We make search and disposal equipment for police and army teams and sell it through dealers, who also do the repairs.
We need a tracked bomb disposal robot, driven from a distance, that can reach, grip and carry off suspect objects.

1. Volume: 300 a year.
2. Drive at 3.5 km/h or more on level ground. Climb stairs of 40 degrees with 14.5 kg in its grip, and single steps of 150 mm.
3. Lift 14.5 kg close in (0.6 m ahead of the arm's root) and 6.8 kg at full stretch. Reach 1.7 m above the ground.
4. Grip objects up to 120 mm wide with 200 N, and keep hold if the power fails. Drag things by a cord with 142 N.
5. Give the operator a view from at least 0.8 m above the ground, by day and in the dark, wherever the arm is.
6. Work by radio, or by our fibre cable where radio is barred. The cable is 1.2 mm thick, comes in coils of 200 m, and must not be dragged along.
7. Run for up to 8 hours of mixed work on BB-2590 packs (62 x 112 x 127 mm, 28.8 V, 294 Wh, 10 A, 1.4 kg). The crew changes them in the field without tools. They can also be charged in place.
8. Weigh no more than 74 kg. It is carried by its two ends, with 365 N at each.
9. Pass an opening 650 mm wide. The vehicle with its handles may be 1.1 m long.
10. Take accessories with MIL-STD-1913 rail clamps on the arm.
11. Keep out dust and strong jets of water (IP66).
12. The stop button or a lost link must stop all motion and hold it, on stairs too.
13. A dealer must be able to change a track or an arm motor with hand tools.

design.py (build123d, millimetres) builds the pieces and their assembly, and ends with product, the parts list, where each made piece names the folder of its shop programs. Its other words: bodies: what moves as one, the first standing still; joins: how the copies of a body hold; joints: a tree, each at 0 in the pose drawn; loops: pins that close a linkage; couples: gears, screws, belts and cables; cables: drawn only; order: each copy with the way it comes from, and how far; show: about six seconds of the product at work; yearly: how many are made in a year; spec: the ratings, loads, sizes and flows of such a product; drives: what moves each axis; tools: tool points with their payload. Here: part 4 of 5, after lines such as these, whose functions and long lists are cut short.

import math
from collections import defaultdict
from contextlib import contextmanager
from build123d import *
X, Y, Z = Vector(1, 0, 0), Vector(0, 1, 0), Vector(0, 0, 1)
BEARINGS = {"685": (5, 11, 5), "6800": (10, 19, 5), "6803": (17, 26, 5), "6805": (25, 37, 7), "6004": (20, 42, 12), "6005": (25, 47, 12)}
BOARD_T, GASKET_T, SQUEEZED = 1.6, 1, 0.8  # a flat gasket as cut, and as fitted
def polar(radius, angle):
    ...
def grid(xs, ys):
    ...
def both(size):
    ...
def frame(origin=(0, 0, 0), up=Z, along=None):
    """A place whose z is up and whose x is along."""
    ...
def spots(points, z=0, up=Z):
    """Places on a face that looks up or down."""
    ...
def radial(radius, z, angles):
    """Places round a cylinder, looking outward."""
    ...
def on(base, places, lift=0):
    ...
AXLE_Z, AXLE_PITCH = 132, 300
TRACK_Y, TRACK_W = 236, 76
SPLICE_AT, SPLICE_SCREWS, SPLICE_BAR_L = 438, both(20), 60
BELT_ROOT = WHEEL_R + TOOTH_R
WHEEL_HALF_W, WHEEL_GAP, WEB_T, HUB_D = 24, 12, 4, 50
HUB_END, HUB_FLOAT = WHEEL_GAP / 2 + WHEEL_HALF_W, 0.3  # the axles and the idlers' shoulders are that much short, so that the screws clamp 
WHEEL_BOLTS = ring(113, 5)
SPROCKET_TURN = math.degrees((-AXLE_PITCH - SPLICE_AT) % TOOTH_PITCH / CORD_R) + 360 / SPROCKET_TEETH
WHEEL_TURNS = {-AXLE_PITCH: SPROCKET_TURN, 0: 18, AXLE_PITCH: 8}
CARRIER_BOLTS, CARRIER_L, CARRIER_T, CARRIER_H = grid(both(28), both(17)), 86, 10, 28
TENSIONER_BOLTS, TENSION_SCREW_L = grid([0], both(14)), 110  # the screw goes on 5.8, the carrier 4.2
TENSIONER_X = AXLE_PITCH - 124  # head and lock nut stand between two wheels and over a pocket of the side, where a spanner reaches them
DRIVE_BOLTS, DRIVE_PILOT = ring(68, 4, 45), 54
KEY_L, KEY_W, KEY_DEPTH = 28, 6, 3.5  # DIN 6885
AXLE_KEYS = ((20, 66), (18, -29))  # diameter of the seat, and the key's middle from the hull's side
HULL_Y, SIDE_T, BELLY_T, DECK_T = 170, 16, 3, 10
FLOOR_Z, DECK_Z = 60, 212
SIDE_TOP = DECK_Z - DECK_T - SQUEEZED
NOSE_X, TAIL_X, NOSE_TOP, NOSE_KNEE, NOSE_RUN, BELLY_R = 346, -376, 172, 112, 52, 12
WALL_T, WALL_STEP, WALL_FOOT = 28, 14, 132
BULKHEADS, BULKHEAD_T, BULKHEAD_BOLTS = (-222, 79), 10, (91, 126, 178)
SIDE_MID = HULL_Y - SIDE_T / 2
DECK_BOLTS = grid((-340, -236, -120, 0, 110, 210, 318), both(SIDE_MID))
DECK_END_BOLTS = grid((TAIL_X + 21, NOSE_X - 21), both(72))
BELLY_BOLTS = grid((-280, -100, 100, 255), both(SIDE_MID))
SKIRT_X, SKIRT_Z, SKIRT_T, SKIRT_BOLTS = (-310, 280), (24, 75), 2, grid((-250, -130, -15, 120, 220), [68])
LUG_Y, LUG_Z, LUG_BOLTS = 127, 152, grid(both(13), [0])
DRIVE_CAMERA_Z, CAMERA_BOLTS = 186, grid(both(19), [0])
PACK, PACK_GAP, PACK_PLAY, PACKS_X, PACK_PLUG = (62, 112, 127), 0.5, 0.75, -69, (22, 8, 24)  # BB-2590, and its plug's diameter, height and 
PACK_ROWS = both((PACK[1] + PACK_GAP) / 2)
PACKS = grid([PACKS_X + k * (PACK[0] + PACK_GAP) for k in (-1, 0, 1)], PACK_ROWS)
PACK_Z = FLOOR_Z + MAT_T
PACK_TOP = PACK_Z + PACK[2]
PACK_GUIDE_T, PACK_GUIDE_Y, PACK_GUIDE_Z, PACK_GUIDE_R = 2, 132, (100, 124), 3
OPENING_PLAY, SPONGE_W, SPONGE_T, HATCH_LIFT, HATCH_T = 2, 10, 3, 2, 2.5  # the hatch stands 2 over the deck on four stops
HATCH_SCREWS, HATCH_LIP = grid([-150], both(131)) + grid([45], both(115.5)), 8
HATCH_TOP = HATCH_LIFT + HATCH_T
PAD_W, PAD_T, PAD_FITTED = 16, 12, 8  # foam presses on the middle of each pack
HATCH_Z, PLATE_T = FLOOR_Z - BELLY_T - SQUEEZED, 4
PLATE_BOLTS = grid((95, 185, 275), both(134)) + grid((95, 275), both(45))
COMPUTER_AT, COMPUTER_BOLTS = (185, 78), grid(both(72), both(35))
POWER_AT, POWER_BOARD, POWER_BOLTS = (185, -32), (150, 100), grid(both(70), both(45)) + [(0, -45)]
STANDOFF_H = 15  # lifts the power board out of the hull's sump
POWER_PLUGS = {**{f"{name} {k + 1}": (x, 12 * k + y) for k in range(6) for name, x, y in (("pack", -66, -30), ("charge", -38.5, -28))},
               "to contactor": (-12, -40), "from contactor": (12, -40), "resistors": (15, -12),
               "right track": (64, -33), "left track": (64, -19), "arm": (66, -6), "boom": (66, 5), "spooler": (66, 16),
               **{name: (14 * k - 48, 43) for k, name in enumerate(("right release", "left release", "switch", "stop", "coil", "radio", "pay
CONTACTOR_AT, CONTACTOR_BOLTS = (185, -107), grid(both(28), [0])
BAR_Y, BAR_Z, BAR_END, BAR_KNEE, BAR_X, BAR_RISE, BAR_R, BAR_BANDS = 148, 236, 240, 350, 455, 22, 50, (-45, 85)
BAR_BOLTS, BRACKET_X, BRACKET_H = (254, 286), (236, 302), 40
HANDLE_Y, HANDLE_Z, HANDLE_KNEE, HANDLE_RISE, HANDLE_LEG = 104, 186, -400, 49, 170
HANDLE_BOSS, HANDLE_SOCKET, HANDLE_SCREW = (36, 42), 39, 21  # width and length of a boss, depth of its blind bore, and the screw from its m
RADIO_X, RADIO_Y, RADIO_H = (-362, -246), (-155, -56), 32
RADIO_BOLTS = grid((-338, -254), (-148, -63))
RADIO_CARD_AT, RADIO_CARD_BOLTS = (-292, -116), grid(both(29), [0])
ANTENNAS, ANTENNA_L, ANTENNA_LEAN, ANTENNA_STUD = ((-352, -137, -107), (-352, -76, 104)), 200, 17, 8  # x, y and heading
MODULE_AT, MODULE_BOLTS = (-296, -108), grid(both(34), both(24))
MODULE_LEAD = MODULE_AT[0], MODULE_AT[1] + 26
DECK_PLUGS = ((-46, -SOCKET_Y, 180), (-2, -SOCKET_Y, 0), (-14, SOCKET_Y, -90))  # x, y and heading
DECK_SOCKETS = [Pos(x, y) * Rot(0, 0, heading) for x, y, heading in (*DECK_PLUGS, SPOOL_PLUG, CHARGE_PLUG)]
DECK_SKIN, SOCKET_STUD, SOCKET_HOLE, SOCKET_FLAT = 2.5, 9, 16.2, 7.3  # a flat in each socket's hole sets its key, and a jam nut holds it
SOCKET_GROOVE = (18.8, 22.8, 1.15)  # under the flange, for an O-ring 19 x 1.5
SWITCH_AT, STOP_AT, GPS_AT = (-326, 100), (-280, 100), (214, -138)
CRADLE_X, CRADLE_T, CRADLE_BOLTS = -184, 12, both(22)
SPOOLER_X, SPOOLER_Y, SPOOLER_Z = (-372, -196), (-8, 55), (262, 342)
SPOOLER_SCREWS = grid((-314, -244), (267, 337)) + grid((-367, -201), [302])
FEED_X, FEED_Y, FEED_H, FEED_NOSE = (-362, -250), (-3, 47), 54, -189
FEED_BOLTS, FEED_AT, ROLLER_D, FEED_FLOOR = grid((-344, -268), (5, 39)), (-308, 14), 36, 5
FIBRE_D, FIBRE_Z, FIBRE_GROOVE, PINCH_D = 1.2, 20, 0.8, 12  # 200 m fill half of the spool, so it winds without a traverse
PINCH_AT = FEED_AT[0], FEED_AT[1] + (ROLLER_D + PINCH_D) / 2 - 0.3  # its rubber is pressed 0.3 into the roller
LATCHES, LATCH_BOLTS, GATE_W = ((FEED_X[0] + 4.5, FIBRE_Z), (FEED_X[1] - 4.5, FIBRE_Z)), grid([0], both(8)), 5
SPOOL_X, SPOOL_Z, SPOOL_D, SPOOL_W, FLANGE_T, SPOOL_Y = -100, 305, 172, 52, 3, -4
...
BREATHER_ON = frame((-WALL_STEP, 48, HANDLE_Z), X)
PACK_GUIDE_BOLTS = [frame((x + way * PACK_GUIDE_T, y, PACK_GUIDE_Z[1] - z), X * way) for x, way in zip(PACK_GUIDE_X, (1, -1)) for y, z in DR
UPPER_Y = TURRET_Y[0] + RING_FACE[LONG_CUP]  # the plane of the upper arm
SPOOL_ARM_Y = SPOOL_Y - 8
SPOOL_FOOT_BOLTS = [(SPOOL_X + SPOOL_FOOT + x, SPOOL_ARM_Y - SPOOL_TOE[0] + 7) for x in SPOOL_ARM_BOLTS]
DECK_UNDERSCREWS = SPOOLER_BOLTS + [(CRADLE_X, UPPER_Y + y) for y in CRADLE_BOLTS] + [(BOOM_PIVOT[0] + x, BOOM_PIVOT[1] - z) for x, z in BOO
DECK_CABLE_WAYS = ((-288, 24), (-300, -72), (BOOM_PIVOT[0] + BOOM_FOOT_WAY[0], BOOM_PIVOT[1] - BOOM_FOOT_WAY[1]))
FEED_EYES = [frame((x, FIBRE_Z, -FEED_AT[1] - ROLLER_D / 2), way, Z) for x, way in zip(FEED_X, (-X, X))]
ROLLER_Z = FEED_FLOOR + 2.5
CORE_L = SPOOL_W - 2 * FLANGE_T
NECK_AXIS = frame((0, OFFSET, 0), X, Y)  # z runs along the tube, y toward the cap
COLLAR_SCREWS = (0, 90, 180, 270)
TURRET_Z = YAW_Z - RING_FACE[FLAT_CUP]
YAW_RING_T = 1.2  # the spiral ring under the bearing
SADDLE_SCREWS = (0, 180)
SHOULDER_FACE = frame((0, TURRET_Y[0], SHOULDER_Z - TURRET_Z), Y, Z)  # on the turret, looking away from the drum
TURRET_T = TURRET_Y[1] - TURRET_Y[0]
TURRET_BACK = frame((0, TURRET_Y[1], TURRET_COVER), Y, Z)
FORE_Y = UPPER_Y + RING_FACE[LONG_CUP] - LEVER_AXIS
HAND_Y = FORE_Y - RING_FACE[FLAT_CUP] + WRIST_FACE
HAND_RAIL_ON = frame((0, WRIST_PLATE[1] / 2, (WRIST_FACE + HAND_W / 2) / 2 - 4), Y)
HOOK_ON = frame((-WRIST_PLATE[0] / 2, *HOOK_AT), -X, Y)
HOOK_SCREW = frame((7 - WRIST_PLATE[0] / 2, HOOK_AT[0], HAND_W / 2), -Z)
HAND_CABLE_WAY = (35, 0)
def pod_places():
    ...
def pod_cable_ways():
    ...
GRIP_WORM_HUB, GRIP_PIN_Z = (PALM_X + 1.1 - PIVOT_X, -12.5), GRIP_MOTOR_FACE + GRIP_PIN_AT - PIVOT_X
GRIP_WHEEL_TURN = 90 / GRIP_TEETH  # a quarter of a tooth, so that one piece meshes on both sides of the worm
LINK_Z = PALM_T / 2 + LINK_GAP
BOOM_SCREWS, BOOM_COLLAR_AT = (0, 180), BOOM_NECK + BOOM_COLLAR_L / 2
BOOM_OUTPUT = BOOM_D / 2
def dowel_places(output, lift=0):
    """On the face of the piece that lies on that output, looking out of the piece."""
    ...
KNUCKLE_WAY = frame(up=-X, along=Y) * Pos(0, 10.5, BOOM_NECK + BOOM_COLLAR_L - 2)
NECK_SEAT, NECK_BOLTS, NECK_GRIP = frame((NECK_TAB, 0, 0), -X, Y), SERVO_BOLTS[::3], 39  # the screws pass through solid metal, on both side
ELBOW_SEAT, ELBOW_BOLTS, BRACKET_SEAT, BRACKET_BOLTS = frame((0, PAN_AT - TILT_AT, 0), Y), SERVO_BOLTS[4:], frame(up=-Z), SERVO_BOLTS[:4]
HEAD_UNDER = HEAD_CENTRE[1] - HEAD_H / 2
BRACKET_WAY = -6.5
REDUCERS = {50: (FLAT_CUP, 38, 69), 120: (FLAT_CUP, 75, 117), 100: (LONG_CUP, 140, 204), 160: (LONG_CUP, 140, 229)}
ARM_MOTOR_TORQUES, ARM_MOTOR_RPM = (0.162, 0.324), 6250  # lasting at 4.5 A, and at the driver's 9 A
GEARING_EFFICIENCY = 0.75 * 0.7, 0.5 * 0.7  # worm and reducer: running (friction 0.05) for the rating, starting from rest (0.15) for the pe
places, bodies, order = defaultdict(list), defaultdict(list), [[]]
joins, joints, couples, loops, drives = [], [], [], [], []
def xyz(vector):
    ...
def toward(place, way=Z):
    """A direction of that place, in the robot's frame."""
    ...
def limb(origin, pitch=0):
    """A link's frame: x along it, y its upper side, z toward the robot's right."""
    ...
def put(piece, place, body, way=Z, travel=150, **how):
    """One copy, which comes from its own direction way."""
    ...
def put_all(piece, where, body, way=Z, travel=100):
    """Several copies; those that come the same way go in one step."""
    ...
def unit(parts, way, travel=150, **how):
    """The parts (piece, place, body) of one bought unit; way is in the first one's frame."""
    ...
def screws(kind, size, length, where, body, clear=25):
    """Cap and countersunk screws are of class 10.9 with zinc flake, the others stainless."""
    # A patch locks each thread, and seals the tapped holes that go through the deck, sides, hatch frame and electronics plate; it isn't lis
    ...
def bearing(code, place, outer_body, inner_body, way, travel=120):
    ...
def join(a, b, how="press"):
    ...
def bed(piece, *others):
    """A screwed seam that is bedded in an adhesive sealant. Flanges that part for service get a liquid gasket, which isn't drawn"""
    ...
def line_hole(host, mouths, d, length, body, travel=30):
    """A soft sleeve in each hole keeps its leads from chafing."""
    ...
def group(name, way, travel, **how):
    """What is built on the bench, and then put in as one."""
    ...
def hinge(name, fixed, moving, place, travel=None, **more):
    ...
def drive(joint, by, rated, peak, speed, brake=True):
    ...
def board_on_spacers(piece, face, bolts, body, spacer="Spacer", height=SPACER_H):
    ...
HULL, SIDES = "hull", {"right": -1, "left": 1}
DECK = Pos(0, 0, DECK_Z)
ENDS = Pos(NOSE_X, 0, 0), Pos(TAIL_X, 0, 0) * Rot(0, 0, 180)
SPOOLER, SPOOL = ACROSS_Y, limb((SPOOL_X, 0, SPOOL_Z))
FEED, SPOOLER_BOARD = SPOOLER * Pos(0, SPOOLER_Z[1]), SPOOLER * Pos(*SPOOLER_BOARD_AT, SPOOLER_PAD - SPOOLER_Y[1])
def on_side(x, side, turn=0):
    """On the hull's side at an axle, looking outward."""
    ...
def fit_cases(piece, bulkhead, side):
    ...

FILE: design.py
def build_hull():
    sides, walls = [put("Hull side", limb((0, -SIDE_MID, 0)), HULL)], []
    for x in BULKHEADS:
        bulkhead = frame((x, 0, 0), -X, -Y)
        with group(f"bulkhead {x}", Y, 350):
            walls.append(put("Bulkhead", bulkhead, HULL))
            if x < 0:
                fit_cases("Track driver", bulkhead, Z)
    for piece, end in zip(("Front wall", "Rear wall"), ENDS):
        with group(piece.lower(), Y, 350):
            walls.append(put(piece, end, HULL))
            eye = end * frame((-WALL_T, 0, DRIVE_CAMERA_Z), X)
            bed(put("Driving camera", eye, HULL, -Z), walls[-1])
            screws("Button", 3, 20, on(eye, spots(CAMERA_BOLTS, WALL_T - WALL_STEP)), HULL)
    sides.append(put("Hull side", limb((0, SIDE_MID, 0)), HULL, -Z))
    for wall in walls:
        bed(wall, *sides)
    screws("Button", 5, 25, [frame((x, s * HULL_Y, z), Y * s) for s in both(1) for x, z in side_screws()], HULL)
    belly = put("Belly", Location(), HULL, -Z, 200)
    bed(belly, *sides, *walls)
    for piece in ("Battery tray", "Battery mat", "Hatch frame"):
        join(put(piece, Pos(0, 0, FLOOR_Z), HULL, travel=200), belly, "glue")
    guide = frame((0, 0, PACK_GUIDE_Z[1]), -Z)
    put("Battery guide", guide, HULL, -Z)
    screws("Button", 4, 10, on(guide, PACK_GUIDE_BOLTS), HULL, clear=80)
    fit_cases("Brake resistor", bulkhead, -Z)
    screws("Button", 5, 12, spots(BELLY_BOLTS, FLOOR_Z - BELLY_T, -Z), HULL)
    for side in both(1):
        put("Side skirt", limb((0, side * (HULL_Y + SKIRT_T / 2) + SKIRT_T / 2, 0)), HULL, Z * -side)
        screws("Button", 4, 10, [frame((x, side * (HULL_Y + SKIRT_T), z), Y * side) for x, z in SKIRT_BOLTS], HULL)
    for lug in lug_places(NOSE_X, 1) + lug_places(TAIL_X, -1):
        put("Tow lug", lug, HULL)
        screws("Button", 6, 20, on(lug, spots(LUG_BOLTS, 5)), HULL)
    put("Breather", ENDS[1] * BREATHER_ON, HULL)
    bed(put("Rear handle", Pos(0, 0, HANDLE_Z), HULL, -X), walls[-1])
    screws("Countersunk", 4, 35, spots(grid([TAIL_X + HANDLE_SCREW], both(HANDLE_Y)), SIDE_TOP), HULL)


def build_wheel(name, middle, driven):
    """Two halves, bolted together round the hub."""
    hub = put("Drive hub" if driven else "Idler hub", middle, name)
    if driven:
        sprocket = put("Sprocket", middle, name)
    for half in sorted((middle * Rot(flip, 0, 0) * Pos(0, 0, WHEEL_GAP / 2) for flip in (0, 180)), key=lambda place: place.position.Y):
        rim = put("Wheel half", half, name)
        tyre = put("Drive tyre" if driven else "Tyre", half, name)
        join(tyre, rim, "glue")
    screws("Button", 6, 30, on(middle, spots(WHEEL_BOLTS, WHEEL_GAP / 2 + WEB_T)), name)
    put_all("Lock nut M6", on(middle, spots(WHEEL_BOLTS, -WHEEL_GAP / 2 - WEB_T, -Z)), name, travel=40)
    return hub, sprocket if driven else tyre


def close_hub(face, body):
    put("Hub washer", face * Pos(0, 0, HUB_OUTER), body)
    screws("Button", 8, 16, [face * Pos(0, 0, HUB_OUTER + 3)], body)


def build_belt(belt):
    cord = put("Track cord", belt, HULL, in_place="wound")
    inserts = put_all("Guide insert", on(belt, insert_places()), HULL)
    track = put("Track", belt, HULL, in_place="wound")
    for insert in (cord, *inserts):
        join(track, insert, "overmould")
    put("Splice bar", belt * along_belt(SPLICE_AT) * frame((0, BELT_ROOT - 0.07, 0), Y, Z), HULL, -X, 80)
    put_all("Splice washer", on(belt, splice_places()), HULL, travel=30)
    screws("Button", 4, 10, on(belt, splice_places(), 1), HULL)
    return track


IDLERS = {"middle wheel": 0, "front wheel": AXLE_PITCH}


def build_axles(name, side):
    wheel, face, turning = f"{name} drive wheel", on_side(-AXLE_PITCH, side), on_side(-AXLE_PITCH, side, SPROCKET_TURN)
    gearbox, output, *_ = unit([("Track gearbox", face, HULL), ("Track output", turning, wheel), ("Track motor", face * Pos(0, 0, -134), HULL),
                                ("Track brake", face * Pos(0, 0, -158), HULL), ("Track encoder", face * Pos(0, 0, -167), HULL)], Z, path=[[0, -4 * side, 0], [10, 0, 0], [0, 0, 200]])
    keys = [turning * ACROSS_X * Pos(0, z, d / 2 - KEY_DEPTH) for d, z in AXLE_KEYS]
    with group(f"{name} axle", Y * side, 150):
        housing = put("Axle housing", face, HULL)
        with group(f"{name} axle with its outer bearing", Y * side, 150):
            axle = put("Drive axle", turning, wheel)
            rings = [bearing("6005", face * Pos(0, 0, 13), HULL, wheel, -Z)]
        rings.append(bearing("6005", face * Pos(0, 0, -10), HULL, wheel, -Z))  # pressed by both its rings, with the axle's end on the anvil
        for outer, inner in rings:
            join(outer, housing)
            join(inner, axle)
        put("Circlip", turning * Pos(0, 0, -11.2), wheel, in_place="opened")
        join(put("Axle seal", face * Pos(0, 0, 25), HULL), housing)
        for key in put_all("Key", keys, wheel):
            join(key, axle)
    screws("Cap", 6, 35, on(face, spots(DRIVE_BOLTS, 8)), HULL)
    hinge(f"{name} track", HULL, wheel, frame((-AXLE_PITCH, side * TRACK_Y, AXLE_Z), Y))
    drive(f"{name} track", (gearbox, output), 43, 80, 600)
    for idler, x in IDLERS.items():
        face = on_side(x, side)
        with group(f"{name} {idler} axle", Y * side, 100):
            join(put("Axle carrier", face, HULL), put("Idler axle", face, HULL))
        put_all("Washer M6", on(face, spots(CARRIER_BOLTS, CARRIER_T)), HULL, travel=30)
        screws("Hexagon", 6, 25, on(face, spots(CARRIER_BOLTS, CARRIER_T + 1.6)), HULL)  # an open spanner reaches them behind the wheel
        if x:
            block = on_side(TENSIONER_X, side)
            with group(f"{name} tensioner", Y * side, 100):
                put("Tension block", block, HULL)
                put("Nut M6", block * frame((-6, 0, 6.5), -X), HULL)
                screws("Hexagon", 6, TENSION_SCREW_L, [block * frame((AXLE_PITCH - CARRIER_L / 2 - TENSIONER_X - TENSION_SCREW_L, 0, 6.5), -X)], HULL)
            screws("Cap", 5, 25, on(block, spots(TENSIONER_BOLTS, 14)), HULL)


def build_track(name, side):
    """The guides wouldn't pass over a wheel, so all three go on their axles with the belt round them."""
    wheel, turning, idlers, tyres = f"{name} drive wheel", on_side(-AXLE_PITCH, side, SPROCKET_TURN), {f"{name} {idler}": x for idler, x in IDLERS.items()}, {}
    with group(f"{name} wheels in their belt", Y * side, 150):
        with group(wheel, Y * side, 150):
            _, sprocket = build_wheel(wheel, turning * Pos(0, 0, TRACK_Y - HULL_Y), True)
        for idler, x in idlers.items():
            middle = on_side(x, side, WHEEL_TURNS[x]) * Pos(0, 0, TRACK_Y - HULL_Y)
            with group(idler, Y * side, 150):
                hub, tyres[idler] = build_wheel(idler, middle, False)
                join(bearing("6004", middle * Pos(0, 0, HUB_END - BEARINGS["6004"][2]), idler, HULL, Z)[0], hub)
                put("Bearing spacer", middle, HULL, -Z)
                join(bearing("6004", middle * Pos(0, 0, -HUB_END), idler, HULL, -Z)[0], hub)
        track = build_belt(limb((0, side * TRACK_Y, AXLE_Z)))
    close_hub(turning, wheel)
    for idler, x in idlers.items():
        close_hub(on_side(x, side), HULL)
        hinge(idler, HULL, idler, frame((x, side * TRACK_Y, AXLE_Z), Y))
    couples.extend({"follows": idler, "drive": f"{name} track", "between": [tyre, sprocket], "belt": track} for idler, tyre in tyres.items())


def build_electrics():
    """The electronics go in from below, on their hatch."""
    top = Pos(0, 0, HATCH_Z)
    put("Electronics gasket", top * Pos(0, 0, SQUEEZED - GASKET_T), HULL, -Z, 60)
    with group("electronics", -Z, 120):
        put("Electronics plate", top * Pos(0, 0, -PLATE_T), HULL)
        for piece, middle, bolts in (("Computer", COMPUTER_AT, COMPUTER_BOLTS), ("Contactor", CONTACTOR_AT, CONTACTOR_BOLTS)):
            put(piece, top * Pos(*middle), HULL)
            screws("Cap", 4, 8, on(top * Pos(*middle), spots(bolts, 4)), HULL)
        board_on_spacers("Power board", top * Pos(*POWER_AT), POWER_BOLTS, HULL, "Standoff", STANDOFF_H)
    screws("Button", 4, 12, spots(PLATE_BOLTS, HATCH_Z - PLATE_T, -Z), HULL)


def fit_socket(socket, place, wall):
    with group(f"socket {len(places['Socket nut']) + 1}", toward(place), 150):
        put(socket, place, HULL)
        put("Socket O-ring", place * Pos(0, 0, SOCKET_GROOVE[2] - 0.75), HULL, -Z, 30)
    put("Socket nut", place * frame((0, 0, -wall), -Z), HULL, travel=20)


def small_gearmotor(piece, face, turning, body, shaft_body):
    return unit([(piece, face, body), (f"{piece} shaft", turning, shaft_body)], -Z, 120)


def build_spooler(deck):
    with group("spooler", Z, 150):
        case = put("Spooler case", SPOOLER, HULL)
        board_on_spacers("Twin driver board", SPOOLER_BOARD, TWIN_BOLTS, HULL)
        with group("feed unit", Z, 120):
            guard = put("Feed frame", FEED, HULL)
            for eyelet in put_all("Fibre eyelet", on(FEED, FEED_EYES), HULL, travel=20):
                join(eyelet, guard, "glue")
            face = Pos(*FEED_AT, SPOOLER_Z[1])
            motor = small_gearmotor("Feed motor", face, face, HULL, "feed roller")
            screws("Cap", 2, 6, on(face, spots(GRIP_MOTOR_BOLTS, 2.5)), HULL)
            stud = Pos(*PINCH_AT, SPOOLER_Z[1] + FEED_FLOOR)
            _, pinch = unit([("Pinch stud", stud, HULL), ("Pinch roller", stud * Pos(0, 0, FIBRE_Z - FEED_FLOOR - 5), "pinch roller")], Z, path=[[0, 0, 6], [0, 40, 0]])
            roller = put("Feed roller", face * Pos(0, 0, ROLLER_Z), "feed roller", path=[[0, 0, 9.5], [0, -60, 0]])
            screws("Set", 3, 6, on(face, radial(7.5, ROLLER_Z + 3.5, [0])), "feed roller")
            for latch in LATCHES:
                put("Feed latch", FEED * Pos(*latch, -FEED_Y[0]), HULL)
                screws("Button", 4, 8, on(FEED * Pos(*latch), spots(LATCH_BOLTS, 2 - FEED_Y[0])), HULL)
        screws("Cap", 4, 10, spots(FEED_BOLTS, SPOOLER_Z[1] + FEED_FLOOR), HULL)
        put("Spooler gasket", SPOOLER * Pos(0, 0, -SPOOLER_Y[0]), HULL)
        put("Spooler cover", SPOOLER * Pos(0, 0, SQUEEZED - SPOOLER_Y[0]), HULL)
        screws("Button", 3, 8, on(SPOOLER, spots(SPOOLER_SCREWS, 3 + SQUEEZED - SPOOLER_Y[0])), HULL)
    bed(case, deck, guard)
    bed(motor[0], guard)
    hinge("fibre feed", HULL, "feed roller", face)
    hinge("pinch roller", HULL, "pinch roller", stud)
    couples.append({"follows": "pinch roller", "drive": "fibre feed", "between": [pinch, roller], "friction": True})
    drive("fibre feed", motor, 0.24, 0.55, 3900, False)  # 1.2 m/s, as fast as the tracks


def build_spool():
    near, mount = -SPOOL_Y, SPOOL * Pos(0, 0, -SPOOL_ARM_Y - 6)
    with group("spool on its arm", Z, 250):
        arm = put("Spool arm", SPOOL * Pos(0, 0, -SPOOL_ARM_Y), HULL)
        motor = unit([("Spool motor", mount, HULL), ("Spool output", mount, "spool")], -Z)
        screws("Cap", 4, 12, on(mount, spots(SPOOL_MOTOR_BOLTS, SPOOL_ARM_T - 4)), HULL)
        put("Hub cap", mount * Pos(0, 0, SPOOL_ARM_T), HULL)
        screws("Countersunk", 3, 8, on(mount, spots(HUB_CAP_SCREWS, SPOOL_ARM_T + HUB_CAP_T)), HULL)
        line_hole(arm, [mount * Pos(*SPOOL_LEAD, SPOOL_ARM_T + HUB_CAP_T)], 12, SPOOL_ARM_T + HUB_CAP_T, HULL)
        with group("spool", Y, 120):
            put("Spool core", SPOOL * Pos(0, 0, near - FLANGE_T - CORE_L), "spool")
            put("Spool flange", SPOOL * Pos(0, 0, near - FLANGE_T), "spool")
            flange = put("Spool drive flange", SPOOL * Pos(0, 0, near - SPOOL_W), "spool", -Z)
            line_hole(flange, on(SPOOL, spots([polar(PIGTAIL_R, PIGTAIL_ANGLE), (0, 0)], near - SPOOL_W, -Z)), 10, FLANGE_T, "spool")
            screws("Countersunk", 3, 10, on(SPOOL, spots(SPOOL_SCREWS, near)), "spool")
            screws("Button", 3, 10, on(SPOOL, spots(SPOOL_SCREWS, near - SPOOL_W, -Z)), "spool")
            put("Fibre", SPOOL * Pos(0, 0, near - FLANGE_T - CORE_L + 0.1), "spool", in_place="wound")
        screws("Button", 4, 10, on(SPOOL, spots(SPOOL_OUTPUT_BOLTS, near - SPOOL_W, -Z)), "spool")
    screws("Button", 5, 14, spots(SPOOL_FOOT_BOLTS, DECK_Z + HATCH_TOP + SPOOL_TOE[1]), HULL)
    hinge("spool", HULL, "spool", SPOOL)
    drive("spool", motor, 0.6, 1.5, 1400)  # 1.27 m/s on the bare core


def build_deck():
    put("Deck gasket", Pos(0, 0, SIDE_TOP), HULL)
    with group("deck", Z, 150):
        deck = put("Deck", DECK, HULL)
        for grommet in put_all("Deck grommet", spots(DECK_CABLE_WAYS, DECK_Z - DECK_T, -Z), HULL, travel=30):
            join(grommet, deck)
        build_spooler(deck)
        bed(deck, put("Arm cradle", frame((CRADLE_X, UPPER_Y, DECK_Z), X), HULL, Y), put("Boom foot", limb(BOOM_PIVOT), HULL, Y))
        screws("Countersunk", 5, 20, spots(DECK_UNDERSCREWS, DECK_Z - DECK_T, -Z), HULL)
        for dowel in put_all("Dowel 8x16", spots(BASE_DOWELS, DECK_Z - 9), HULL):
            join(dowel, deck)
        put("Main switch", DECK * Pos(*SWITCH_AT), HULL)
        put("Stop button", DECK * Pos(*STOP_AT), HULL)
        for socket, place in zip(["Socket"] * len(DECK_PLUGS) + ["Spool socket", "Charge socket"], DECK_SOCKETS):
            fit_socket(socket, DECK * place, DECK_SKIN)
    screws("Button", 5, 20, spots(DECK_BOLTS, DECK_Z), HULL)
    screws("Countersunk", 4, 20, spots(DECK_END_BOLTS, DECK_Z), HULL)
    put("Radio gasket", DECK, HULL)
    roof = DECK * Pos(0, 0, SQUEEZED + RADIO_H)
    with group("radio", Z, 100):
        housing = put("Radio housing", DECK * Pos(0, 0, SQUEEZED), HULL)
        join(put("Grommet", roof * frame((*MODULE_LEAD, -6), -Z), HULL, travel=40), housing)
        put("Radio", roof * Pos(*RADIO_CARD_AT, -6), HULL, -Z)
        screws("Countersunk", 3, 10, on(roof * Pos(*RADIO_CARD_AT), spots(RADIO_CARD_BOLTS)), HULL)
    screws("Cap", 4, 30, on(roof, spots(RADIO_BOLTS, -10)), HULL)
    put("Payload module", roof * Pos(*MODULE_AT), HULL)
    screws("Cap", 3, 12, on(roof * Pos(*MODULE_AT), spots(MODULE_BOLTS, 7)), HULL)
    put_all("Antenna", [roof * Pos(x, y) * Rot(0, 0, heading) for x, y, heading in ANTENNAS], HULL)
    with group("front bar", Z, 100):
        bar = put("Front bar", Pos(0, 0, BAR_Z), HULL)
        for y in BAR_BANDS:
            join(put("Bar band", frame((BAR_X, y, BAR_Z + BAR_RISE), Y), HULL, in_place="wound"), bar, "clamp")
        for plug in put_all("Tube plug", [frame((BAR_END, y, BAR_Z), -X) for y in both(BAR_Y)], HULL):
            join(plug, bar)
        brackets = put_all("Bar bracket", spots(grid([0], both(BAR_Y)), DECK_Z), HULL, -X)
        bed(bar, *brackets)
    bed(deck, *brackets)
    screws("Button", 6, 50, spots(grid(BAR_BOLTS, both(BAR_Y)), DECK_Z + BRACKET_H), HULL)
    put("GPS antenna", DECK * Pos(*GPS_AT), HULL)


def build_batteries():
    """The crew does the same in the field, from above and without a tool."""
    packs = [Pos(x, y, PACK_Z) * Rot(0, 0, 180 * (y < 0)) for x, y in PACKS]
    for pair in zip(put_all("Battery pack", packs, HULL, travel=200), put_all("Pull tab", [pack * Pos(0, -36, PACK[2]) for pack in packs], HULL, travel=30)):
        join(*pair, "glue")
    tip = {"at": [HATCH_SCREWS[-1][0] + 7, 0, DECK_Z], "axis": xyz(Y), "angle": 20}
    with group("battery hatch", Z, 0, turn=tip, path=[[-16, 0, 8], [0, 0, 300]]):
        hatch = put("Battery hatch", DECK, HULL)
        soft = put_all("Battery pad", spots(grid([0], PACK_ROWS), PACK_TOP + PAD_FITTED - PAD_T), HULL, -Z)
        for piece in (*soft, put("Battery gasket", DECK * Pos(0, 0, HATCH_LIFT - SPONGE_T), HULL, -Z)):
            join(piece, hatch, "glue")
        build_spool()
    put_all("Thumb screw", spots(HATCH_SCREWS, DECK_Z + HATCH_TOP), HULL, travel=35)
    for plug, place in zip(["Elbow plug"] * len(DECK_PLUGS) + ["Spool plug", "Socket cap"], DECK_SOCKETS):
        put(plug, DECK * place, HULL, travel=30)
    put("Straight plug", frame((BASE_X[0], *BASE_SOCKET), -X), HULL, travel=12)


YAW = frame((YAW_X, 0, YAW_Z), -Z, -X)
TURRET = Pos(YAW_X, 0, TURRET_Z)
UPPER = limb((YAW_X, UPPER_Y, SHOULDER_Z), UPPER_PITCH)
ELBOW = UPPER * Pos(UPPER_L, 0) * Rot(0, 180, 0)
FORE = limb((ELBOW.position.X, FORE_Y, ELBOW.position.Z), FORE_PITCH)
LEVER = FORE * Pos(0, 0, -LEVER_AXIS)
WRIST = FORE * Pos(FORE_L, OFFSET) * Rot(0, 0, 180)
HAND = limb((WRIST.position.X, HAND_Y, WRIST.position.Z), HAND_PITCH)
ALONG_X = frame(up=X, along=Y)
ROLL = HAND * Rot(HAND_ROLL - 90, 0, 0)
BARREL, SPINDLE, PALM = HAND * ALONG_X, ROLL * ALONG_X, ROLL * Pos(PIVOT_X, 0)


def build_joint(name, ratio, drum, body, output_body, output_along, drum_moves=False):
    """Motor, worm and wheel (15:1), then the strain wave reducer."""
    fast, worm_body = f"{name} input", f"{name} worm"
    output, neck = frame(drum.position, toward(drum), output_along), drum * NECK_AXIS
    turning, plate, motor = neck * Rot(0, 0, 180), neck * Pos(0, 0, SPIGOT_END), Pos(0, 0, SPIGOT_END + MOTOR_PLATE_T)
    cup, *limits = REDUCERS[ratio]
    shaft_piece, tube_piece = ("Input shaft", "Cable tube") if cup == FLAT_CUP else ("Long input shaft", "Long cable tube")
    case = put("Joint drum", drum, body)
    join(bearing("685", neck * Pos(0, 0, -19), body, worm_body, Z)[0], case)
    outer, inner = bearing("6803", drum * Pos(0, 0, GEAR_FACE), body, fast, -Z)
    shaft, wheel = put(shaft_piece, drum, fast, -Z), put("Worm wheel", drum, fast)
    key = put("Input key", drum * ACROSS_X * Pos(0, INPUT_KEY_Z, INPUT_KEY_SEAT), fast, path=[xyz(toward(drum, X) * 6), xyz(toward(drum) * -60)])
    for a, b in ((outer, case), (inner, shaft), (wheel, shaft), (key, shaft)):
        join(a, b)
    with group(f"{name} motor", toward(neck), 130, lead=WORM_STARTS * WORM_PITCH, at=xyz(neck.position)):
        stator, rotor, *_ = unit([("Motor stator", neck * motor, body), ("Motor rotor", turning * motor, worm_body), ("Motor brake", neck * motor * Pos(0, 0, MOTOR_L), body),
                                  ("Motor encoder", neck * motor * Pos(0, 0, MOTOR_L + 22), body)], Z)
        put("Motor plate", plate, body, -Z)
        screws("Countersunk", 3, 10, on(plate, spots(MOTOR_BOLTS, 0, -Z)), body)
        with group(f"{name} worm", -toward(neck), 60):
            worm = put("Worm", turning, worm_body)
            join(bearing("6800", plate * Pos(0, 0, -5), body, worm_body, Z)[1], worm)
            put("Snap ring", plate, worm_body, in_place="opened")
        screws("Set", 3, 5, on(turning, radial(7, COUPLING_SCREW_Z, [0])), worm_body)
    screws("Cap", 2, 10, on(plate, spots(MOTOR_PLATE_BOLTS, MOTOR_PLATE_T)), body)
    parts = (("Circular spline", drum, body), ("Flexspline", output, output_body), ("Wave generator", drum, fast), ("Roller outer ring", drum, body),
             ("Roller inner ring", output * Pos(0, 0, RING_FACE[cup]), output_body), ("Output seal", drum * Pos(0, 0, RING_FACE[cup] + 2), body))
    with group(f"{name} reducer", -toward(drum), 150):
        _, flexspline, generator, _, output_ring, _ = unit([(f"{piece} i{ratio}", place, carrier) for piece, place, carrier in parts], -Z)
        put("Spline O-ring", drum * Pos(0, 0, DRUM_FACE - SPLINE_GROOVE[2] + 0.5), body, travel=30)
    screws("Cap", 4, REDUCER_BOLT_L[cup], on(drum, spots(REDUCER_BOLTS, REDUCER_BOLT_TIP - REDUCER_BOLT_L[cup], -Z)), body)
    outer, _ = bearing("6803", drum * Pos(0, 0, GEAR_FACE - cup - BEARINGS["6803"][2]), output_body, fast, -Z)
    tube = put(tube_piece, output, output_body, -Z)
    for piece in (outer, tube):  # both slide in by hand, on anaerobic retaining compound, so that no press bears on the reducer's rollers
        join(piece, output_ring, "glue")
    join(put("Encoder magnet", output * Pos(0, 0, MAGNET_Z), output_body), tube, "glue")
    with group(f"{name} lid", toward(drum), 40):
        lid = put("Gear lid", drum * Pos(0, 0, LID_Z), body)
        join(put("Tube seal", drum * Pos(0, 0, LID_Z - 0.1), body), lid)
    join(lid, case)
    put("Joint board", drum * Pos(0, 0, BOARD_Z), body)
    screws("Cap", 3, 6, on(drum, spots(JOINT_BOARD_BOLTS, BOARD_Z + BOARD_T)), body)
    hinge(fast, body, fast, drum)
    hinge(worm_body, body, worm_body, neck)
    first_stage = WHEEL_TEETH // WORM_STARTS
    couples.append({"follows": fast, "drive": name, "ratio": ratio if drum_moves else -ratio, "between": [generator, flexspline], "unit": True})
    couples.append({"follows": worm_body, "drive": fast, "ratio": first_stage, "between": [worm, wheel]})
    gearing = first_stage * ratio
    rated, peak = (min(limit, round(torque * gearing * share)) for torque, share, limit in zip(ARM_MOTOR_TORQUES, GEARING_EFFICIENCY, limits))
    drive(name, (stator, rotor), rated, peak, round(ARM_MOTOR_RPM * 6 / gearing))
    return case


def close_drum(name, drum, body):
    """The cap goes on once the leads are threaded and plugged in."""
    with group(f"{name} cap", toward(drum), 60):
        put("Drum cap", drum, body)
        put("O-ring", drum * Pos(0, 0, CAP_SEAL_Z), body, -Z, 30)
    screws("Set", 3, 5, on(drum, radial(ROOM_D / 2 - 0.04 + 5, CAP_SCREW_Z, CAP_SCREWS)), body)


def put_dowelled(piece, place, faces, body):
    """A lever with two pins in each face that lies on an output ring. The diamond pin's lands take torque, and its relief the scatter of the holes' distance."""
    lever = put(piece, place, body)
    for pin, angle in (("Dowel 5x12", DOWEL_ANGLE), ("Diamond pin 5x12", DOWEL_ANGLE + 180)):
        for name in put_all(pin, [place * face * Rot(0, 0, angle) * Pos(OUTPUT_PCD / 2, 0, -DOWEL_OUT) for face in faces], body, -Z, 30):
            join(name, lever)
    return lever


def build_tube(piece, axis, length, collar_piece, collar_at, body):
    """The collars are bonded on the tube."""
    tube = put(piece, axis, body)
    for z in (collar_at, length - collar_at):
        join(put(collar_piece, axis * Pos(0, 0, z), body, travel=length - z + 30), tube, "glue")
    return tube


def bond(tube, *spigots):
    """Epoxy fills the gap where nothing behind it needs service."""
    for spigot in spigots:
        join(tube, spigot, "glue")


def build_arm_tube(name, axis, length, body):
    """It isn't bonded to its spigots: an O-ring seals each end, and four screws hold it."""
    with group(name.lower(), toward(axis), length):
        build_tube(name, axis, length, "Arm collar", COLLAR_AT, body)
        for z, way in ((NECK + TUBE_SEAL_AT, -Z), (length - NECK - TUBE_SEAL_AT, Z)):
            put("Tube O-ring", axis * Pos(0, 0, z), body, way, 50)


def collar_screws(axis, length, body):
    screws("Button", 5, 16, on(axis, [p for z in (COLLAR_AT, length - COLLAR_AT) for p in radial(COLLAR_PAD, z, COLLAR_SCREWS)]), body)


def close_channel(host, face, body):
    bed(put("Channel cover", face, body), host)
    screws("Countersunk", 3, 6, on(face, spots(COVER_SCREWS, COVER[2])), body)

def build_arm_base():
    with group("arm base", Z, 120):
        housing = put("Base housing", Location(), HULL)
        fit_socket("Socket", frame((BASE_X[0], *BASE_SOCKET), -X), BASE_WALL)
        race = Pos(YAW_X, 0, YAW_BEARING_Z)
        with group("yaw bearing", -Z, 100):
            hub = put("Yaw hub", TURRET, "turret")
            outer, inner = unit([("Yaw bearing outer", race, HULL), ("Yaw bearing inner", race, "turret")], -Z)
            put("Spiral ring", race * Pos(0, 0, -YAW_RING_T), "turret", in_place="wound")
        join(inner, hub)
        join(outer, housing, "glue")
        put("Yaw clamp ring", race * Pos(0, 0, -YAW_CLAMP_T), HULL, -Z)
        screws("Button", 3, 10, on(race, spots(YAW_CLAMP_BOLTS, -YAW_CLAMP_T, -Z)), HULL)
        with group("turret", Z, 60):
            turret = put_dowelled("Turret", TURRET, (Location(), SHOULDER_FACE), "turret")
        screws("Countersunk", 4, 10, on(TURRET, spots(YAW_HUB_BOLTS, -1, -Z)), "turret")
        with group("yaw joint", -Z, 100):
            drum = build_joint("shoulder yaw", 120, YAW, HULL, "turret", X)
            close_drum("shoulder yaw", YAW, HULL)
            seated = Pos(0, OFFSET, YAW_Z) * ALONG_X
            saddle = put("Yaw saddle", seated, HULL, -Z, 160)
            bond(saddle, drum)
            screws("Button", 5, 12, on(seated, radial(SADDLE_R, YAW_X - COLLAR_AT, SADDLE_SCREWS)), HULL)
            for dowel in put_all("Dowel 5x12", spots(SADDLE_DOWELS, SADDLE_TOP - 6), HULL, travel=30):
                join(dowel, saddle)
        screws("Countersunk", 5, 16, on(TURRET, spots(OUTPUT_BOLTS, TURRET_FOOT)), "turret")
        screws("Cap", 5, 20, spots(SADDLE_BOLTS, SADDLE_TOP - SADDLE_EAR, -Z), HULL)
        put("Base floor", Location(), HULL, -Z)
        screws("Countersunk", 5, 20, spots(BASE_SCREWS, DECK_Z, -Z), HULL)
    screws("Button", 8, 16, spots(BASE_BOLTS, BASE_FLOOR), HULL)
    return turret


def build_arm():
    turret = build_arm_base()
    with group("upper arm", -Y, 100):
        # 6.8 kg at full stretch asks 187 N m: the motor gives 204 lasting and 270 from rest. The reducer takes that as a repeated peak (229; 408 as a shock),
        # and the controller keeps the mean of its work under 140
        build_joint("shoulder", 160, UPPER, "upper arm", "turret", Z, drum_moves=True)
        build_arm_tube("Upper tube", UPPER * NECK_AXIS, UPPER_L, "upper arm")
        with group("elbow joint", toward(UPPER, X), 200):
            build_joint("elbow", 100, ELBOW, "upper arm", "forearm", toward(FORE, X))
        collar_screws(UPPER * NECK_AXIS, UPPER_L, "upper arm")
    screws("Cap", 5, 20, on(TURRET * SHOULDER_FACE, spots(OUTPUT_BOLTS, TURRET_T - 5.5)), "turret")
    close_channel(turret, TURRET * TURRET_BACK, "turret")
    close_drum("shoulder", UPPER, "upper arm")
    with group("forearm", -Y, 100):
        lever = put_dowelled("Elbow lever", LEVER, [Location()], "forearm")
        build_arm_tube("Forearm tube", FORE * ALONG_X, FORE_L, "forearm")
        with group("wrist joint", toward(FORE, X), 200):
            build_joint("wrist", 50, WRIST, "forearm", "hand", toward(HAND, Y))
        collar_screws(FORE * ALONG_X, FORE_L, "forearm")
        for piece, angle, middles in (("Tall rail", 0, TALL_RAILS), ("Side rail", 90, SIDE_RAILS)):
            for place in on(FORE * ALONG_X, [p for z in middles for p in radial(TUBE_D / 2, z, [angle])]):
                put(piece, place, "forearm")
                screws("Cap", 3, 12, on(place, spots(RAIL_BOLTS, 9)), "forearm")
        pad = FORE * Pos(STOW_PIN_AT, 0, TUBE_D / 2)
        put("Stow pad", pad, "forearm")
        put("Stow pin", pad * Pos(0, 0, 4), "forearm")
        screws("Cap", 3, 16, [pad * Pos(0, 0, 13)], "forearm")
    screws("Cap", 5, 12, on(LEVER, spots(OUTPUT_BOLTS, 4.5)), "forearm")
    close_channel(lever, LEVER * Pos(LEVER_COVER, 0, LEVER_TOP - COVER[2]), "forearm")
    close_drum("elbow", ELBOW, "upper arm")
    hinge("shoulder yaw", HULL, "turret", YAW, (-180, 180))
    hinge("shoulder", "turret", "upper arm", UPPER, (-108, 92))
    hinge("elbow", "upper arm", "forearm", ELBOW, (-280, 40))


def build_roll_unit():
    """The barrel with its spindle, both motors and the slip ring; it is built from the spindle backward."""
    put("Roll spindle", SPINDLE, "gripper")
    face = SPINDLE * Pos(0, 0, GRIP_MOTOR_FACE)
    grip_motor = small_gearmotor("Grip motor", face, face * GRIP_WORM_TURN, "gripper", "grip worm")
    screws("Cap", 2, 8, on(face, spots(GRIP_MOTOR_BOLTS, 4)), "gripper")
    with group("hand nose", -toward(BARREL), 100):
        nose = put("Hand nose", BARREL * Pos(0, 0, HAND_X[1]), "hand")
        join(put("Roll seal", BARREL * Pos(0, 0, HAND_X[1] + NOSE_T - 4), "hand"), nose)
    front = bearing("6805", BARREL * Pos(0, 0, ROLL_BEARINGS[1]), "hand", "gripper", -Z)
    barrel = put("Roll barrel", BARREL, "hand", -Z)
    for outer, inner in (front, bearing("6805", BARREL * Pos(0, 0, ROLL_BEARINGS[0]), "hand", "gripper", -Z)):
        join(outer, barrel)
        join(inner, "Roll spindle-1")
    with group("spindle tail", -toward(BARREL), 150):
        tail = put("Spindle tail", SPINDLE, "gripper")
        join(put("Home magnet", on(SPINDLE, radial(14.4, HOME_SWITCH_X, [180]))[0], "gripper", travel=20), tail, "glue")
    join(tail, "Roll spindle-1", "glue")
    screws("Set", 3, 5, on(SPINDLE, radial(16.2, TAIL_SCREW, [0])), "gripper")
    join(put("Home switch", on(BARREL, radial(17, HOME_SWITCH_X, [90]))[0], "hand", travel=20), barrel, "glue")
    stator, rotor = unit([("Slip ring stator", BARREL * Pos(0, 0, TAIL_X_ROLL + 2), "hand"), ("Slip ring rotor", SPINDLE * Pos(0, 0, TAIL_X_ROLL + 2), "gripper")], -Z)
    join(stator, barrel, "glue")
    join(rotor, tail, "glue")
    roll_motor = unit([("Roll motor", BARREL * Pos(0, 0, ROLL_MOTOR_FACE), "hand"), ("Roll motor shaft", SPINDLE * Pos(0, 0, ROLL_MOTOR_FACE), "gripper")], -Z)
    screws("Button", 3, 8, on(BARREL, radial(BARREL_D / 2, ROLL_MOTOR_SCREW, (90, 270))), "hand")
    drive("wrist roll", roll_motor, 10, 15, 90)
    drive("grip", grip_motor, 13, 32, 26, False)  # a short peak squeezes with 250 N, which the worm then holds


GRIP_WORM_TURN = Rot(0, 0, -GRIP_TEETH * (JAW_ANGLE + GRIP_WHEEL_TURN + 90))


def link_pair(piece, place, body):
    return [put(piece, place * flip * Pos(0, 0, LINK_Z), body, travel=40) for flip in (Location(), Rot(180, 0, 0))]


def build_jaw(name, side):
    """A parallelogram: the driving links swing the finger, and the guide links keep it straight."""
    link, guide, finger = f"{name} link", f"{name} guide", f"{name} finger"
    pivot, swing, offset = PALM * Pos(0, side * PIVOT_Y), Rot(0, 0, side * JAW_ANGLE), Pos(GUIDE_PIVOT[0], side * GUIDE_PIVOT[1])
    knuckle = pivot * Pos(*polar(LINK_L, side * JAW_ANGLE))
    pin = lambda place, body: put("Link pin", place * Pos(0, 0, -17.5), body, travel=60)
    wheel = put("Grip wheel", pivot * swing, link, Vector(polar(1, side * (90 - JAW_ANGLE))), 40)
    plug = PALM * Rot(180 * (side < 0), 0, 0)
    bed(put("Palm plug", plug, "gripper", Y, 40), "Palm-1")
    join(put("Plug pin", plug * Pos(*PLUG_PIN, -PALM_T / 2), "gripper", travel=40), "Palm-1")
    for bush in put_all("Pivot bush", [pivot * flip * Pos(0, 0, PALM_T / 2 - PIVOT_BUSH[2]) for flip in (Location(), Rot(180, 0, 0))], "gripper", travel=20):
        join(bush, "Palm-1")
    links = link_pair("Drive link", pivot * swing, link)
    put("Pivot shaft", pivot * swing, link)
    ends = [pivot * swing * flip * Pos(0, 0, LINK_Z + LINK_T) for flip in (Location(), Rot(180, 0, 0))]
    put_all("Washer M4", ends, link)
    screws("Button", 4, 8, [end * Pos(0, 0, 0.8) for end in ends], link)
    root = pin(pivot * offset, guide)
    guides = link_pair("Guide link", pivot * offset * swing, guide)
    bone = knuckle * Rot(180 * (side < 0), 0, 0)
    with group(finger, toward(PALM, X), 150):
        piece = put("Finger", bone, finger)
        join(put("Finger pad", bone, finger, -Y), piece, "glue")
        put("Finger tip", bone * frame((TIP_AT, 2, 0), -Y), finger)
        screws("Cap", 4, 12, [bone * frame((TIP_AT, -2, 0), -Y)], finger)
    for dowel, pair in ((root, guides), (pin(knuckle, link), links), (pin(knuckle * offset, guide), guides)):
        for plate in pair:
            join(dowel, plate)
    hinge("grip" if side > 0 else link, "gripper", link, pivot, (round(JAW_SHUT - JAW_ANGLE + 0.2, 1), 5) if side > 0 else None)
    hinge(finger, link, finger, knuckle)
    hinge(guide, "gripper", guide, pivot * offset)
    loops.append({"between": [guide, finger], "at": xyz((knuckle * offset).position), "axis": xyz(toward(PALM))})
    return wheel


def build_hand():
    with group("wrist plate", Y, 80):
        plate = put("Wrist plate", HAND, "hand")
        join(put("Dowel 4x12", HAND * Pos(*WRIST_DOWEL, HAND_W / 2 - 4), "hand", -Z), plate)
        put("Hand rail", HAND * HAND_RAIL_ON, "hand")
        screws("Cap", 4, 12, on(HAND * HAND_RAIL_ON, spots(RAIL_BOLTS, HAND_RAIL_H - 5.5)), "hand")
        join(put("Cord hook", HAND * HOOK_ON * Rot(0, 0, 90 - HAND_ROLL), "hand"), plate, "glue")
        screws("Set", 3, 10, [HAND * HOOK_SCREW], "hand")
    screws("Cap", 5, 12, on(HAND, spots(WRIST_BOLTS, WRIST_FACE - 4.5, -Z)), "hand")
    with group("hand", Y, 120):
        housing = put("Hand housing", HAND, "hand")
        line_hole(housing, on(HAND, spots([HAND_CABLE_WAY], HAND_W / 2)), 12, 4, "hand")
        line_hole(housing, on(HAND, pod_cable_ways()), 5, 3, "hand")
        with group("roll unit", toward(BARREL), 220):
            build_roll_unit()
        screws("Cap", 3, 14, on(BARREL, spots(HAND_SCREWS, HAND_X[1] + NOSE_T)), "hand")
        back = HAND * frame((HAND_X[0], 0, 0), -X)
        put("Hand gasket", back, "hand")
        put("Hand back", back * Pos(0, 0, SQUEEZED), "hand")
        screws("Button", 3, 10, on(back, spots(HAND_SCREWS, SQUEEZED + BACK_T)), "hand")
        for pod in on(HAND, pod_places()):
            screws("Countersunk", 3, 8, [pod * Pos(BARREL_SCREW - POD_AT, 0)], "hand")
            case = put("Camera pod", pod, "hand")
            screws("Cap", 3, 25, on(pod, spots(POD_BOLTS, POD_H - 12)), "hand")
            join(put("Pod camera", pod * frame((25, 0, POD_EYE - 1), X), "hand"), case, "glue")
        board_on_spacers("Twin driver board", HAND * Pos(HAND_BOARD_AT, 0, HAND_W / 2), TWIN_BOLTS, "hand")
    screws("Cap", 4, 25, on(HAND, spots(WRIST_SCREWS, WRIST_FACE - 15)), "hand")
    close_drum("wrist", WRIST, "forearm")
    turning = SPINDLE * Pos(0, 0, PIVOT_X) * GRIP_WORM_TURN
    put("Thrust washer", SPINDLE * Pos(0, 0, PALM_X), "gripper")
    worm = put("Grip worm", turning, "grip worm")
    join(put("Spring pin", turning * frame((-6, 0, GRIP_PIN_Z), X), "grip worm", travel=40), worm)
    with group("palm", toward(PALM, X), 80):
        join(put("Palm", PALM, "gripper"), put("Worm bush", PALM * ALONG_X * Pos(0, 0, THRUST_AT + THRUST_L), "gripper"))
        put("Needle bearing", PALM * ALONG_X * Pos(0, 0, THRUST_AT), "gripper", -Z)
    screws("Cap", 3, 45, on(SPINDLE, spots(PALM_BOLTS, PALM_NOSE - 4)), "gripper")
    left, right = build_jaw("left", 1), build_jaw("right", -1)
    hinge("wrist", "forearm", "hand", WRIST, (-100, 100))
    hinge("wrist roll", "hand", "gripper", BARREL * Pos(0, 0, ROLL_BEARINGS[1]))
    hinge("grip worm", "gripper", "grip worm", turning)
    couples.append({"follows": "grip worm", "drive": "grip", "ratio": -GRIP_TEETH, "between": [worm, left]})
    couples.append({"follows": "right link", "drive": "grip worm", "ratio": 1 / GRIP_TEETH, "between": [right, worm]})


BOOM = limb(BOOM_PIVOT, BOOM_PITCH)
KNUCKLE_AT = BOOM * Pos(BOOM_L, 0)
NECK_AT = limb((KNUCKLE_AT.position.X, NECK_Y, KNUCKLE_AT.position.Z), NECK_PITCH)
NECK_TUBE = NECK_AT * frame(up=X, along=-Z)
HEAD_ELBOW = NECK_AT * Pos(TILT_AT, 0) * Rot(0, 0, -90)
BRACKET = limb(HEAD_ELBOW.position, HEAD_PITCH) * Pos(0, 0, TILT_FACE)
HEAD = BRACKET * Pos(*HEAD_CENTRE)


def build_servo(joint, piece, face, output_along, fixed, moving, travel, rating):
    """An actuator in its seat; face is that of its output."""
    drive(joint, unit([(piece, face, fixed), (f"{piece} output", frame(face.position, toward(face), output_along), moving)], Z, 80), *rating)
    hinge(joint, fixed, moving, face, travel)


def put_on_output(piece, place, output, body, way, bush):
    """A piece with its two dowels and the bush of its cable way, which comes from the robot's direction way."""
    with group(piece.lower(), way, 100):
        name = put(piece, place, body)
        for dowel in put_all("Dowel 3x8", dowel_places(place * output, DOWEL_IN), body, travel=20):
            join(dowel, name)
        line_hole(name, [place * output * Rot(180, 0, 0)], *bush, body)
    return name


def build_head():
    case = put("Head case", HEAD, "head")
    join(put("Grommet", BRACKET * frame((0, HEAD_UNDER + HEAD_FLOOR, BRACKET_WAY), Y), "head", path=[xyz(toward(HEAD, Y) * 10), xyz(toward(HEAD, X) * 80)]), case)
    put("Purge valve", HEAD * Pos(*VALVE_AT, HEAD_W / 2), "head")
    put("Nut M6", HEAD * frame((*VALVE_AT, HEAD_W / 2 - 3), -Z), "head", path=[xyz(toward(HEAD) * -10), xyz(toward(HEAD, X) * -40)])
    screws("Button", 4, 8, [HEAD * Pos(*BLEED_AT, HEAD_W / 2)], "head")
    put("Zoom camera", HEAD, "head", X)
    screws("Button", 3, 10, on(HEAD, [frame((x, -HEAD_H / 2, z), -Y) for x, z in ZOOM_BOLTS]), "head")
    ends = HEAD * ACROSS_X * Pos(0, 0, HEAD_L / 2), HEAD * frame((-HEAD_L / 2, 0, 0), -X)
    put_all("Head gasket", ends, "head", travel=30)
    front, back = (end * Pos(0, 0, SQUEEZED) for end in ends)
    with group("head face", toward(front), 80):
        face = put("Head face", front, "head")
        for name, (y, z, _) in WINDOWS.items():
            join(put(f"{name.capitalize()} window", front * Pos(y, z, HEAD_FACE_T - 3), "head"), face, "glue")
        for piece, name in (("Thermal camera", "thermal"), ("Lamp", "lamp")):
            join(put(piece, front * Pos(*WINDOWS[name][:2]), "head", -Z), face, "glue")
    screws("Button", 3, 12, on(front, spots(HEAD_SCREWS, HEAD_FACE_T)), "head")
    screws("Cap", 3, 6, [HEAD * frame((CASE_STUD[0], -HEAD_H / 2, CASE_STUD[1]), -Y)], "head")
    put("Head back", back, "head")
    screws("Button", 3, 10, on(back, spots(HEAD_SCREWS, 4)), "head")


def build_boom():
    small, foot = (3.3, 4.8), limb(BOOM_PIVOT)
    build_servo("boom tilt", "Boom servo", foot * frame((0, 0, BOOM_OUTPUT), -Z), toward(BOOM, X), HULL, "boom", (-50, 124), (25, 40, 30))
    screws("Button", 5, 10, on(foot, radial(BOOM_FOOT_R, BOOM_OUTPUT + SERVO_SCREW, (0, 180))), HULL)
    with group("boom", Y, 100):
        lever = put("Boom lever", BOOM, "boom")
        tube = build_tube("Boom tube", BOOM * ALONG_X, BOOM_L, "Boom collar", BOOM_COLLAR_AT, "boom")
        with group("knuckle", toward(KNUCKLE_AT, X), 150):
            knuckle = put("Boom knuckle", KNUCKLE_AT, "boom")
            line_hole(knuckle, [KNUCKLE_AT * KNUCKLE_WAY], 8, 31, "boom", 50)
        bond(tube, lever, knuckle)
        screws("Button", 4, 12, on(BOOM * ALONG_X, [p for z in (BOOM_COLLAR_AT, BOOM_L - BOOM_COLLAR_AT) for p in radial(BOOM_PAD, z, BOOM_SCREWS)]), "boom")
    screws("Cap", 4, 25, on(BOOM, spots(BOOM_BOLTS, 0, -Z)), "boom")
    face = KNUCKLE_AT * Pos(0, 0, KNUCKLE_FACE + SERVO_GAP) * Rot(0, 0, 90)
    case_screws = lambda face, body: screws("Button", 3, 6, on(face, radial(NECK_D / 2, -SERVO_SCREW, (0, 180))), body)
    build_servo("neck tilt", "Servo", face, toward(NECK_TUBE * NECK_SEAT, X), "boom", "neck", (-60, 150), (*small, 45))
    case_screws(face, "boom")
    put_on_output("Neck", NECK_TUBE, NECK_SEAT, "neck", -Y, (8, 14))
    screws("Cap", 3, 45, on(NECK_TUBE * NECK_SEAT, spots(NECK_BOLTS, NECK_GRIP)), "neck")
    capsule = NECK_TUBE * Pos(0, 0, CAPSULE_Z)
    _, rotor = unit([("Capsule stator", capsule, "neck"), ("Capsule rotor", capsule * Pos(0, 0, CAPSULE[1]), "head elbow")], Z)
    screws("Button", 3, 16, on(NECK_TUBE, radial(CAPSULE[0] / 2 + 16, CAPSULE_SCREW_Z, NECK_SCREWS[:1])), "neck")
    face = NECK_TUBE * Pos(0, 0, PAN_AT) * Rot(0, 0, NECK_SCREWS[0])
    build_servo("camera pan", "Servo", face, toward(HEAD_ELBOW, X), "neck", "head elbow", None, (*small, 60))
    join(rotor, "Servo output-2")
    case_screws(face, "neck")
    put_on_output("Head elbow", HEAD_ELBOW, ELBOW_SEAT, "head elbow", toward(HEAD_ELBOW, Y), (7, 10))
    screws("Cap", 3, 45, on(HEAD_ELBOW * ELBOW_SEAT, spots(ELBOW_BOLTS, NECK_GRIP)), "head elbow")
    face = HEAD_ELBOW * frame((0, 0, TILT_FACE), -Z)
    build_servo("head tilt", "Servo", face, toward(BRACKET, X), "head elbow", "head", (-106, 29), (*small, 60))
    case_screws(face, "head elbow")
    with group("head on its bracket", -toward(BRACKET), 100):
        bracket = put("Head bracket", BRACKET, "head")
        for dowel in put_all("Dowel 3x8", dowel_places(BRACKET * BRACKET_SEAT, DOWEL_IN), "head", travel=20):
            join(dowel, bracket)
        line_hole(bracket, [BRACKET * frame((0, HEAD_UNDER, BRACKET_WAY), Y)], 7, 22, "head")
        line_hole(bracket, [BRACKET], 8, 3, "head")
        with group("head", toward(HEAD, Y), 100):
            build_head()
        screws("Countersunk", 4, 10, on(BRACKET, [frame((x, HEAD_UNDER - 5, z), -Y) for x, z in HEAD_BOLTS]), "head")
    screws("Cap", 3, 16, on(BRACKET * BRACKET_SEAT, spots(BRACKET_BOLTS, 10)), "head")


build_hull()
for track_name, track_side in SIDES.items():
    build_axles(track_name, track_side)
build_electrics()
build_deck()
build_arm()
build_hand()
build_boom()
for track_name, track_side in SIDES.items():
    build_track(track_name, track_side)
build_batteries()

# ---------------------------------------------------------------- electrics
# Pack bus, 28.8 V, 60 A lasting and 108 A for 2 s: six protected packs, each through its own fuse and ideal diode on the power board, so that none feeds another. The board switches everything off at a tenth of their charge.
#   Each pack is charged in place, on the pack's side of its diode, through its own pair of the charge socket and a fuse of 5 A.
#   The diodes shut the braking current out: above 36 V a chopper on the motor bus burns it in two resistors of 1.8 ohm (40 A, 1430 W while it is on).
#   From full speed the tracks give back 610 W on stairs, 730 W at their rated torque and 1350 W at their peak, so the bus stays at 36 V; all on it bears 48 V.
# Motor bus, 28.8 V, 57 A lasting: from the pack bus through the contactor. The main switch, the stop button and the computer's watchdog
#   lie in line with its coil and with the track drivers' safe-torque-off inputs, so each of them cuts all drives; radio and cameras stay on.
# Release, 28.8 V, 1.4 A: the track brakes are fed from the pack bus through the main switch and the stop button's second contact, never from the motor bus.
#   So the button closes them by itself, also while the motors feed that bus downhill; on a lost link each driver shuts its brake with its torque. One lead to each track driver carries release, torque-off and their return.
#   Right and left track, 20 A each and 45 A for 2 s, on XT60 plugs, 4 mm2 and fuses of 40 A: track driver, and from it one lead each to motor, brake (0.7 A) and encoder.
#   Arm, 12 A with CAN: deck plug, base plug, then from joint board to joint board through the hollow axes. Each joint board
#     drives its motor (4.5 A, 9 A peak) and switches its brake, reads the motor's encoder through the same lead, and the output's ring magnet itself.
#     The hand's twin driver board drives the roll motor, switches its brake, reads the roll's home switch, and drives the grip's motor through the slip ring (2 A each).
#   Boom, 3 A with CAN: from actuator to actuator, each with its own driver, encoder and brake; a slip ring leads it past the pan.
#   Spooler, 2 A with CAN: its twin driver board drives the feed's motor and, through eight ways of the spool's plug, the spool's motor, brake and encoder.
# 12 V, 5 A, from the power board's converter, switched by the main switch: computer, radio, payload module, contactor's coil.
# From the computer: both driving cameras, the GPS antenna, the fibre through the spool's plug and rotary joint, and one Ethernet pair each to radio, payload module,
#   boom and arm. The last two carry 12 V as well: the boom's joins its cable at the first actuator and ends at the zoom camera, which feeds thermal core and lamp;
#   the arm's runs beside its cable, and goes from one pod camera to the other.
# The leads that twist in a joint are loose bundles of PTFE wires. The arm's pair has a coupler under each cap, and the leads of packs and electronics plate
#   have the slack to follow them out of the hull; couplers and slack aren't drawn

cables, UNDER_SOCKET = [], DECK_Z - SOCKET_STUD


def via(place, *points):
    return [(place * Pos(*point)).position for point in points]


def lead(d, *runs, finish="black rubber", radius=3.4):
    """A cable of straights and bends (radius: in diameters); a body's name stands before the corners that it carries."""
    owners, points = [], []
    for run in runs:
        if isinstance(run, str):
            body = run
        else:
            owners += [body] * len(run)
            points += [Vector(p) for p in run]
    legs = [b - a for a, b in zip(points, points[1:])]
    ways = [leg.normalized() for leg in legs]
    wanted = [0, *(radius * d * math.tan(math.radians(a.get_angle(b)) / 2) for a, b in zip(ways, ways[1:])), 0]
    room = [min(1, leg.length / max(a + b, 1e-6)) for leg, a, b in zip(legs, wanted, wanted[1:])]
    stops = [(owners[0], points[0], ways[0])]
    for k in range(1, len(legs)):
        trim = wanted[k] * min(room[k - 1], room[k])
        stops += [(owners[k], points[k] - ways[k - 1] * trim, ways[k - 1]), (owners[k], points[k] + ways[k] * trim, ways[k])]
    stops.append((owners[-1], points[-1], ways[-1]))
    kept = [stop for stop, after in zip(stops, stops[1:]) if (after[1] - stop[1]).length > 0.5] + stops[-1:]
    cables.append({"d": d, "finish": finish, "through": [[body, xyz(point), xyz(way)] for body, point, way in kept]})


def from_power(name, z, over=0):
    """Up from a plug of the power board, or from that far over it."""
    return via(Pos(*POWER_AT) * Pos(*POWER_PLUGS[name]), (0, 0, HATCH_Z + STANDOFF_H + BOARD_T + over), (0, 0, z))


def from_computer(x, y, z):
    return via(Pos(*COMPUTER_AT), (x, y, HATCH_Z + 40), (x, y, z))


def twin_plug(board, name, rise, over=0):
    return via(board * Pos(*TWIN_PLUGS[name], SPACER_H + BOARD_T), (0, 0, over), (0, 0, rise))


def aft(start, y, x):
    """From the electronics through the front bulkhead, and back to x in a lane between the packs and the hull's side."""
    return [*start, (BULKHEADS[1] + 33, y, start[-1].Z), (x, y, start[-1].Z)]


def under_socket(plug, pin, z):
    return [(plug[0] + pin, plug[1], z), (plug[0] + pin, plug[1], UNDER_SOCKET)]


BEHIND_DRIVERS = BULKHEADS[0] - 30
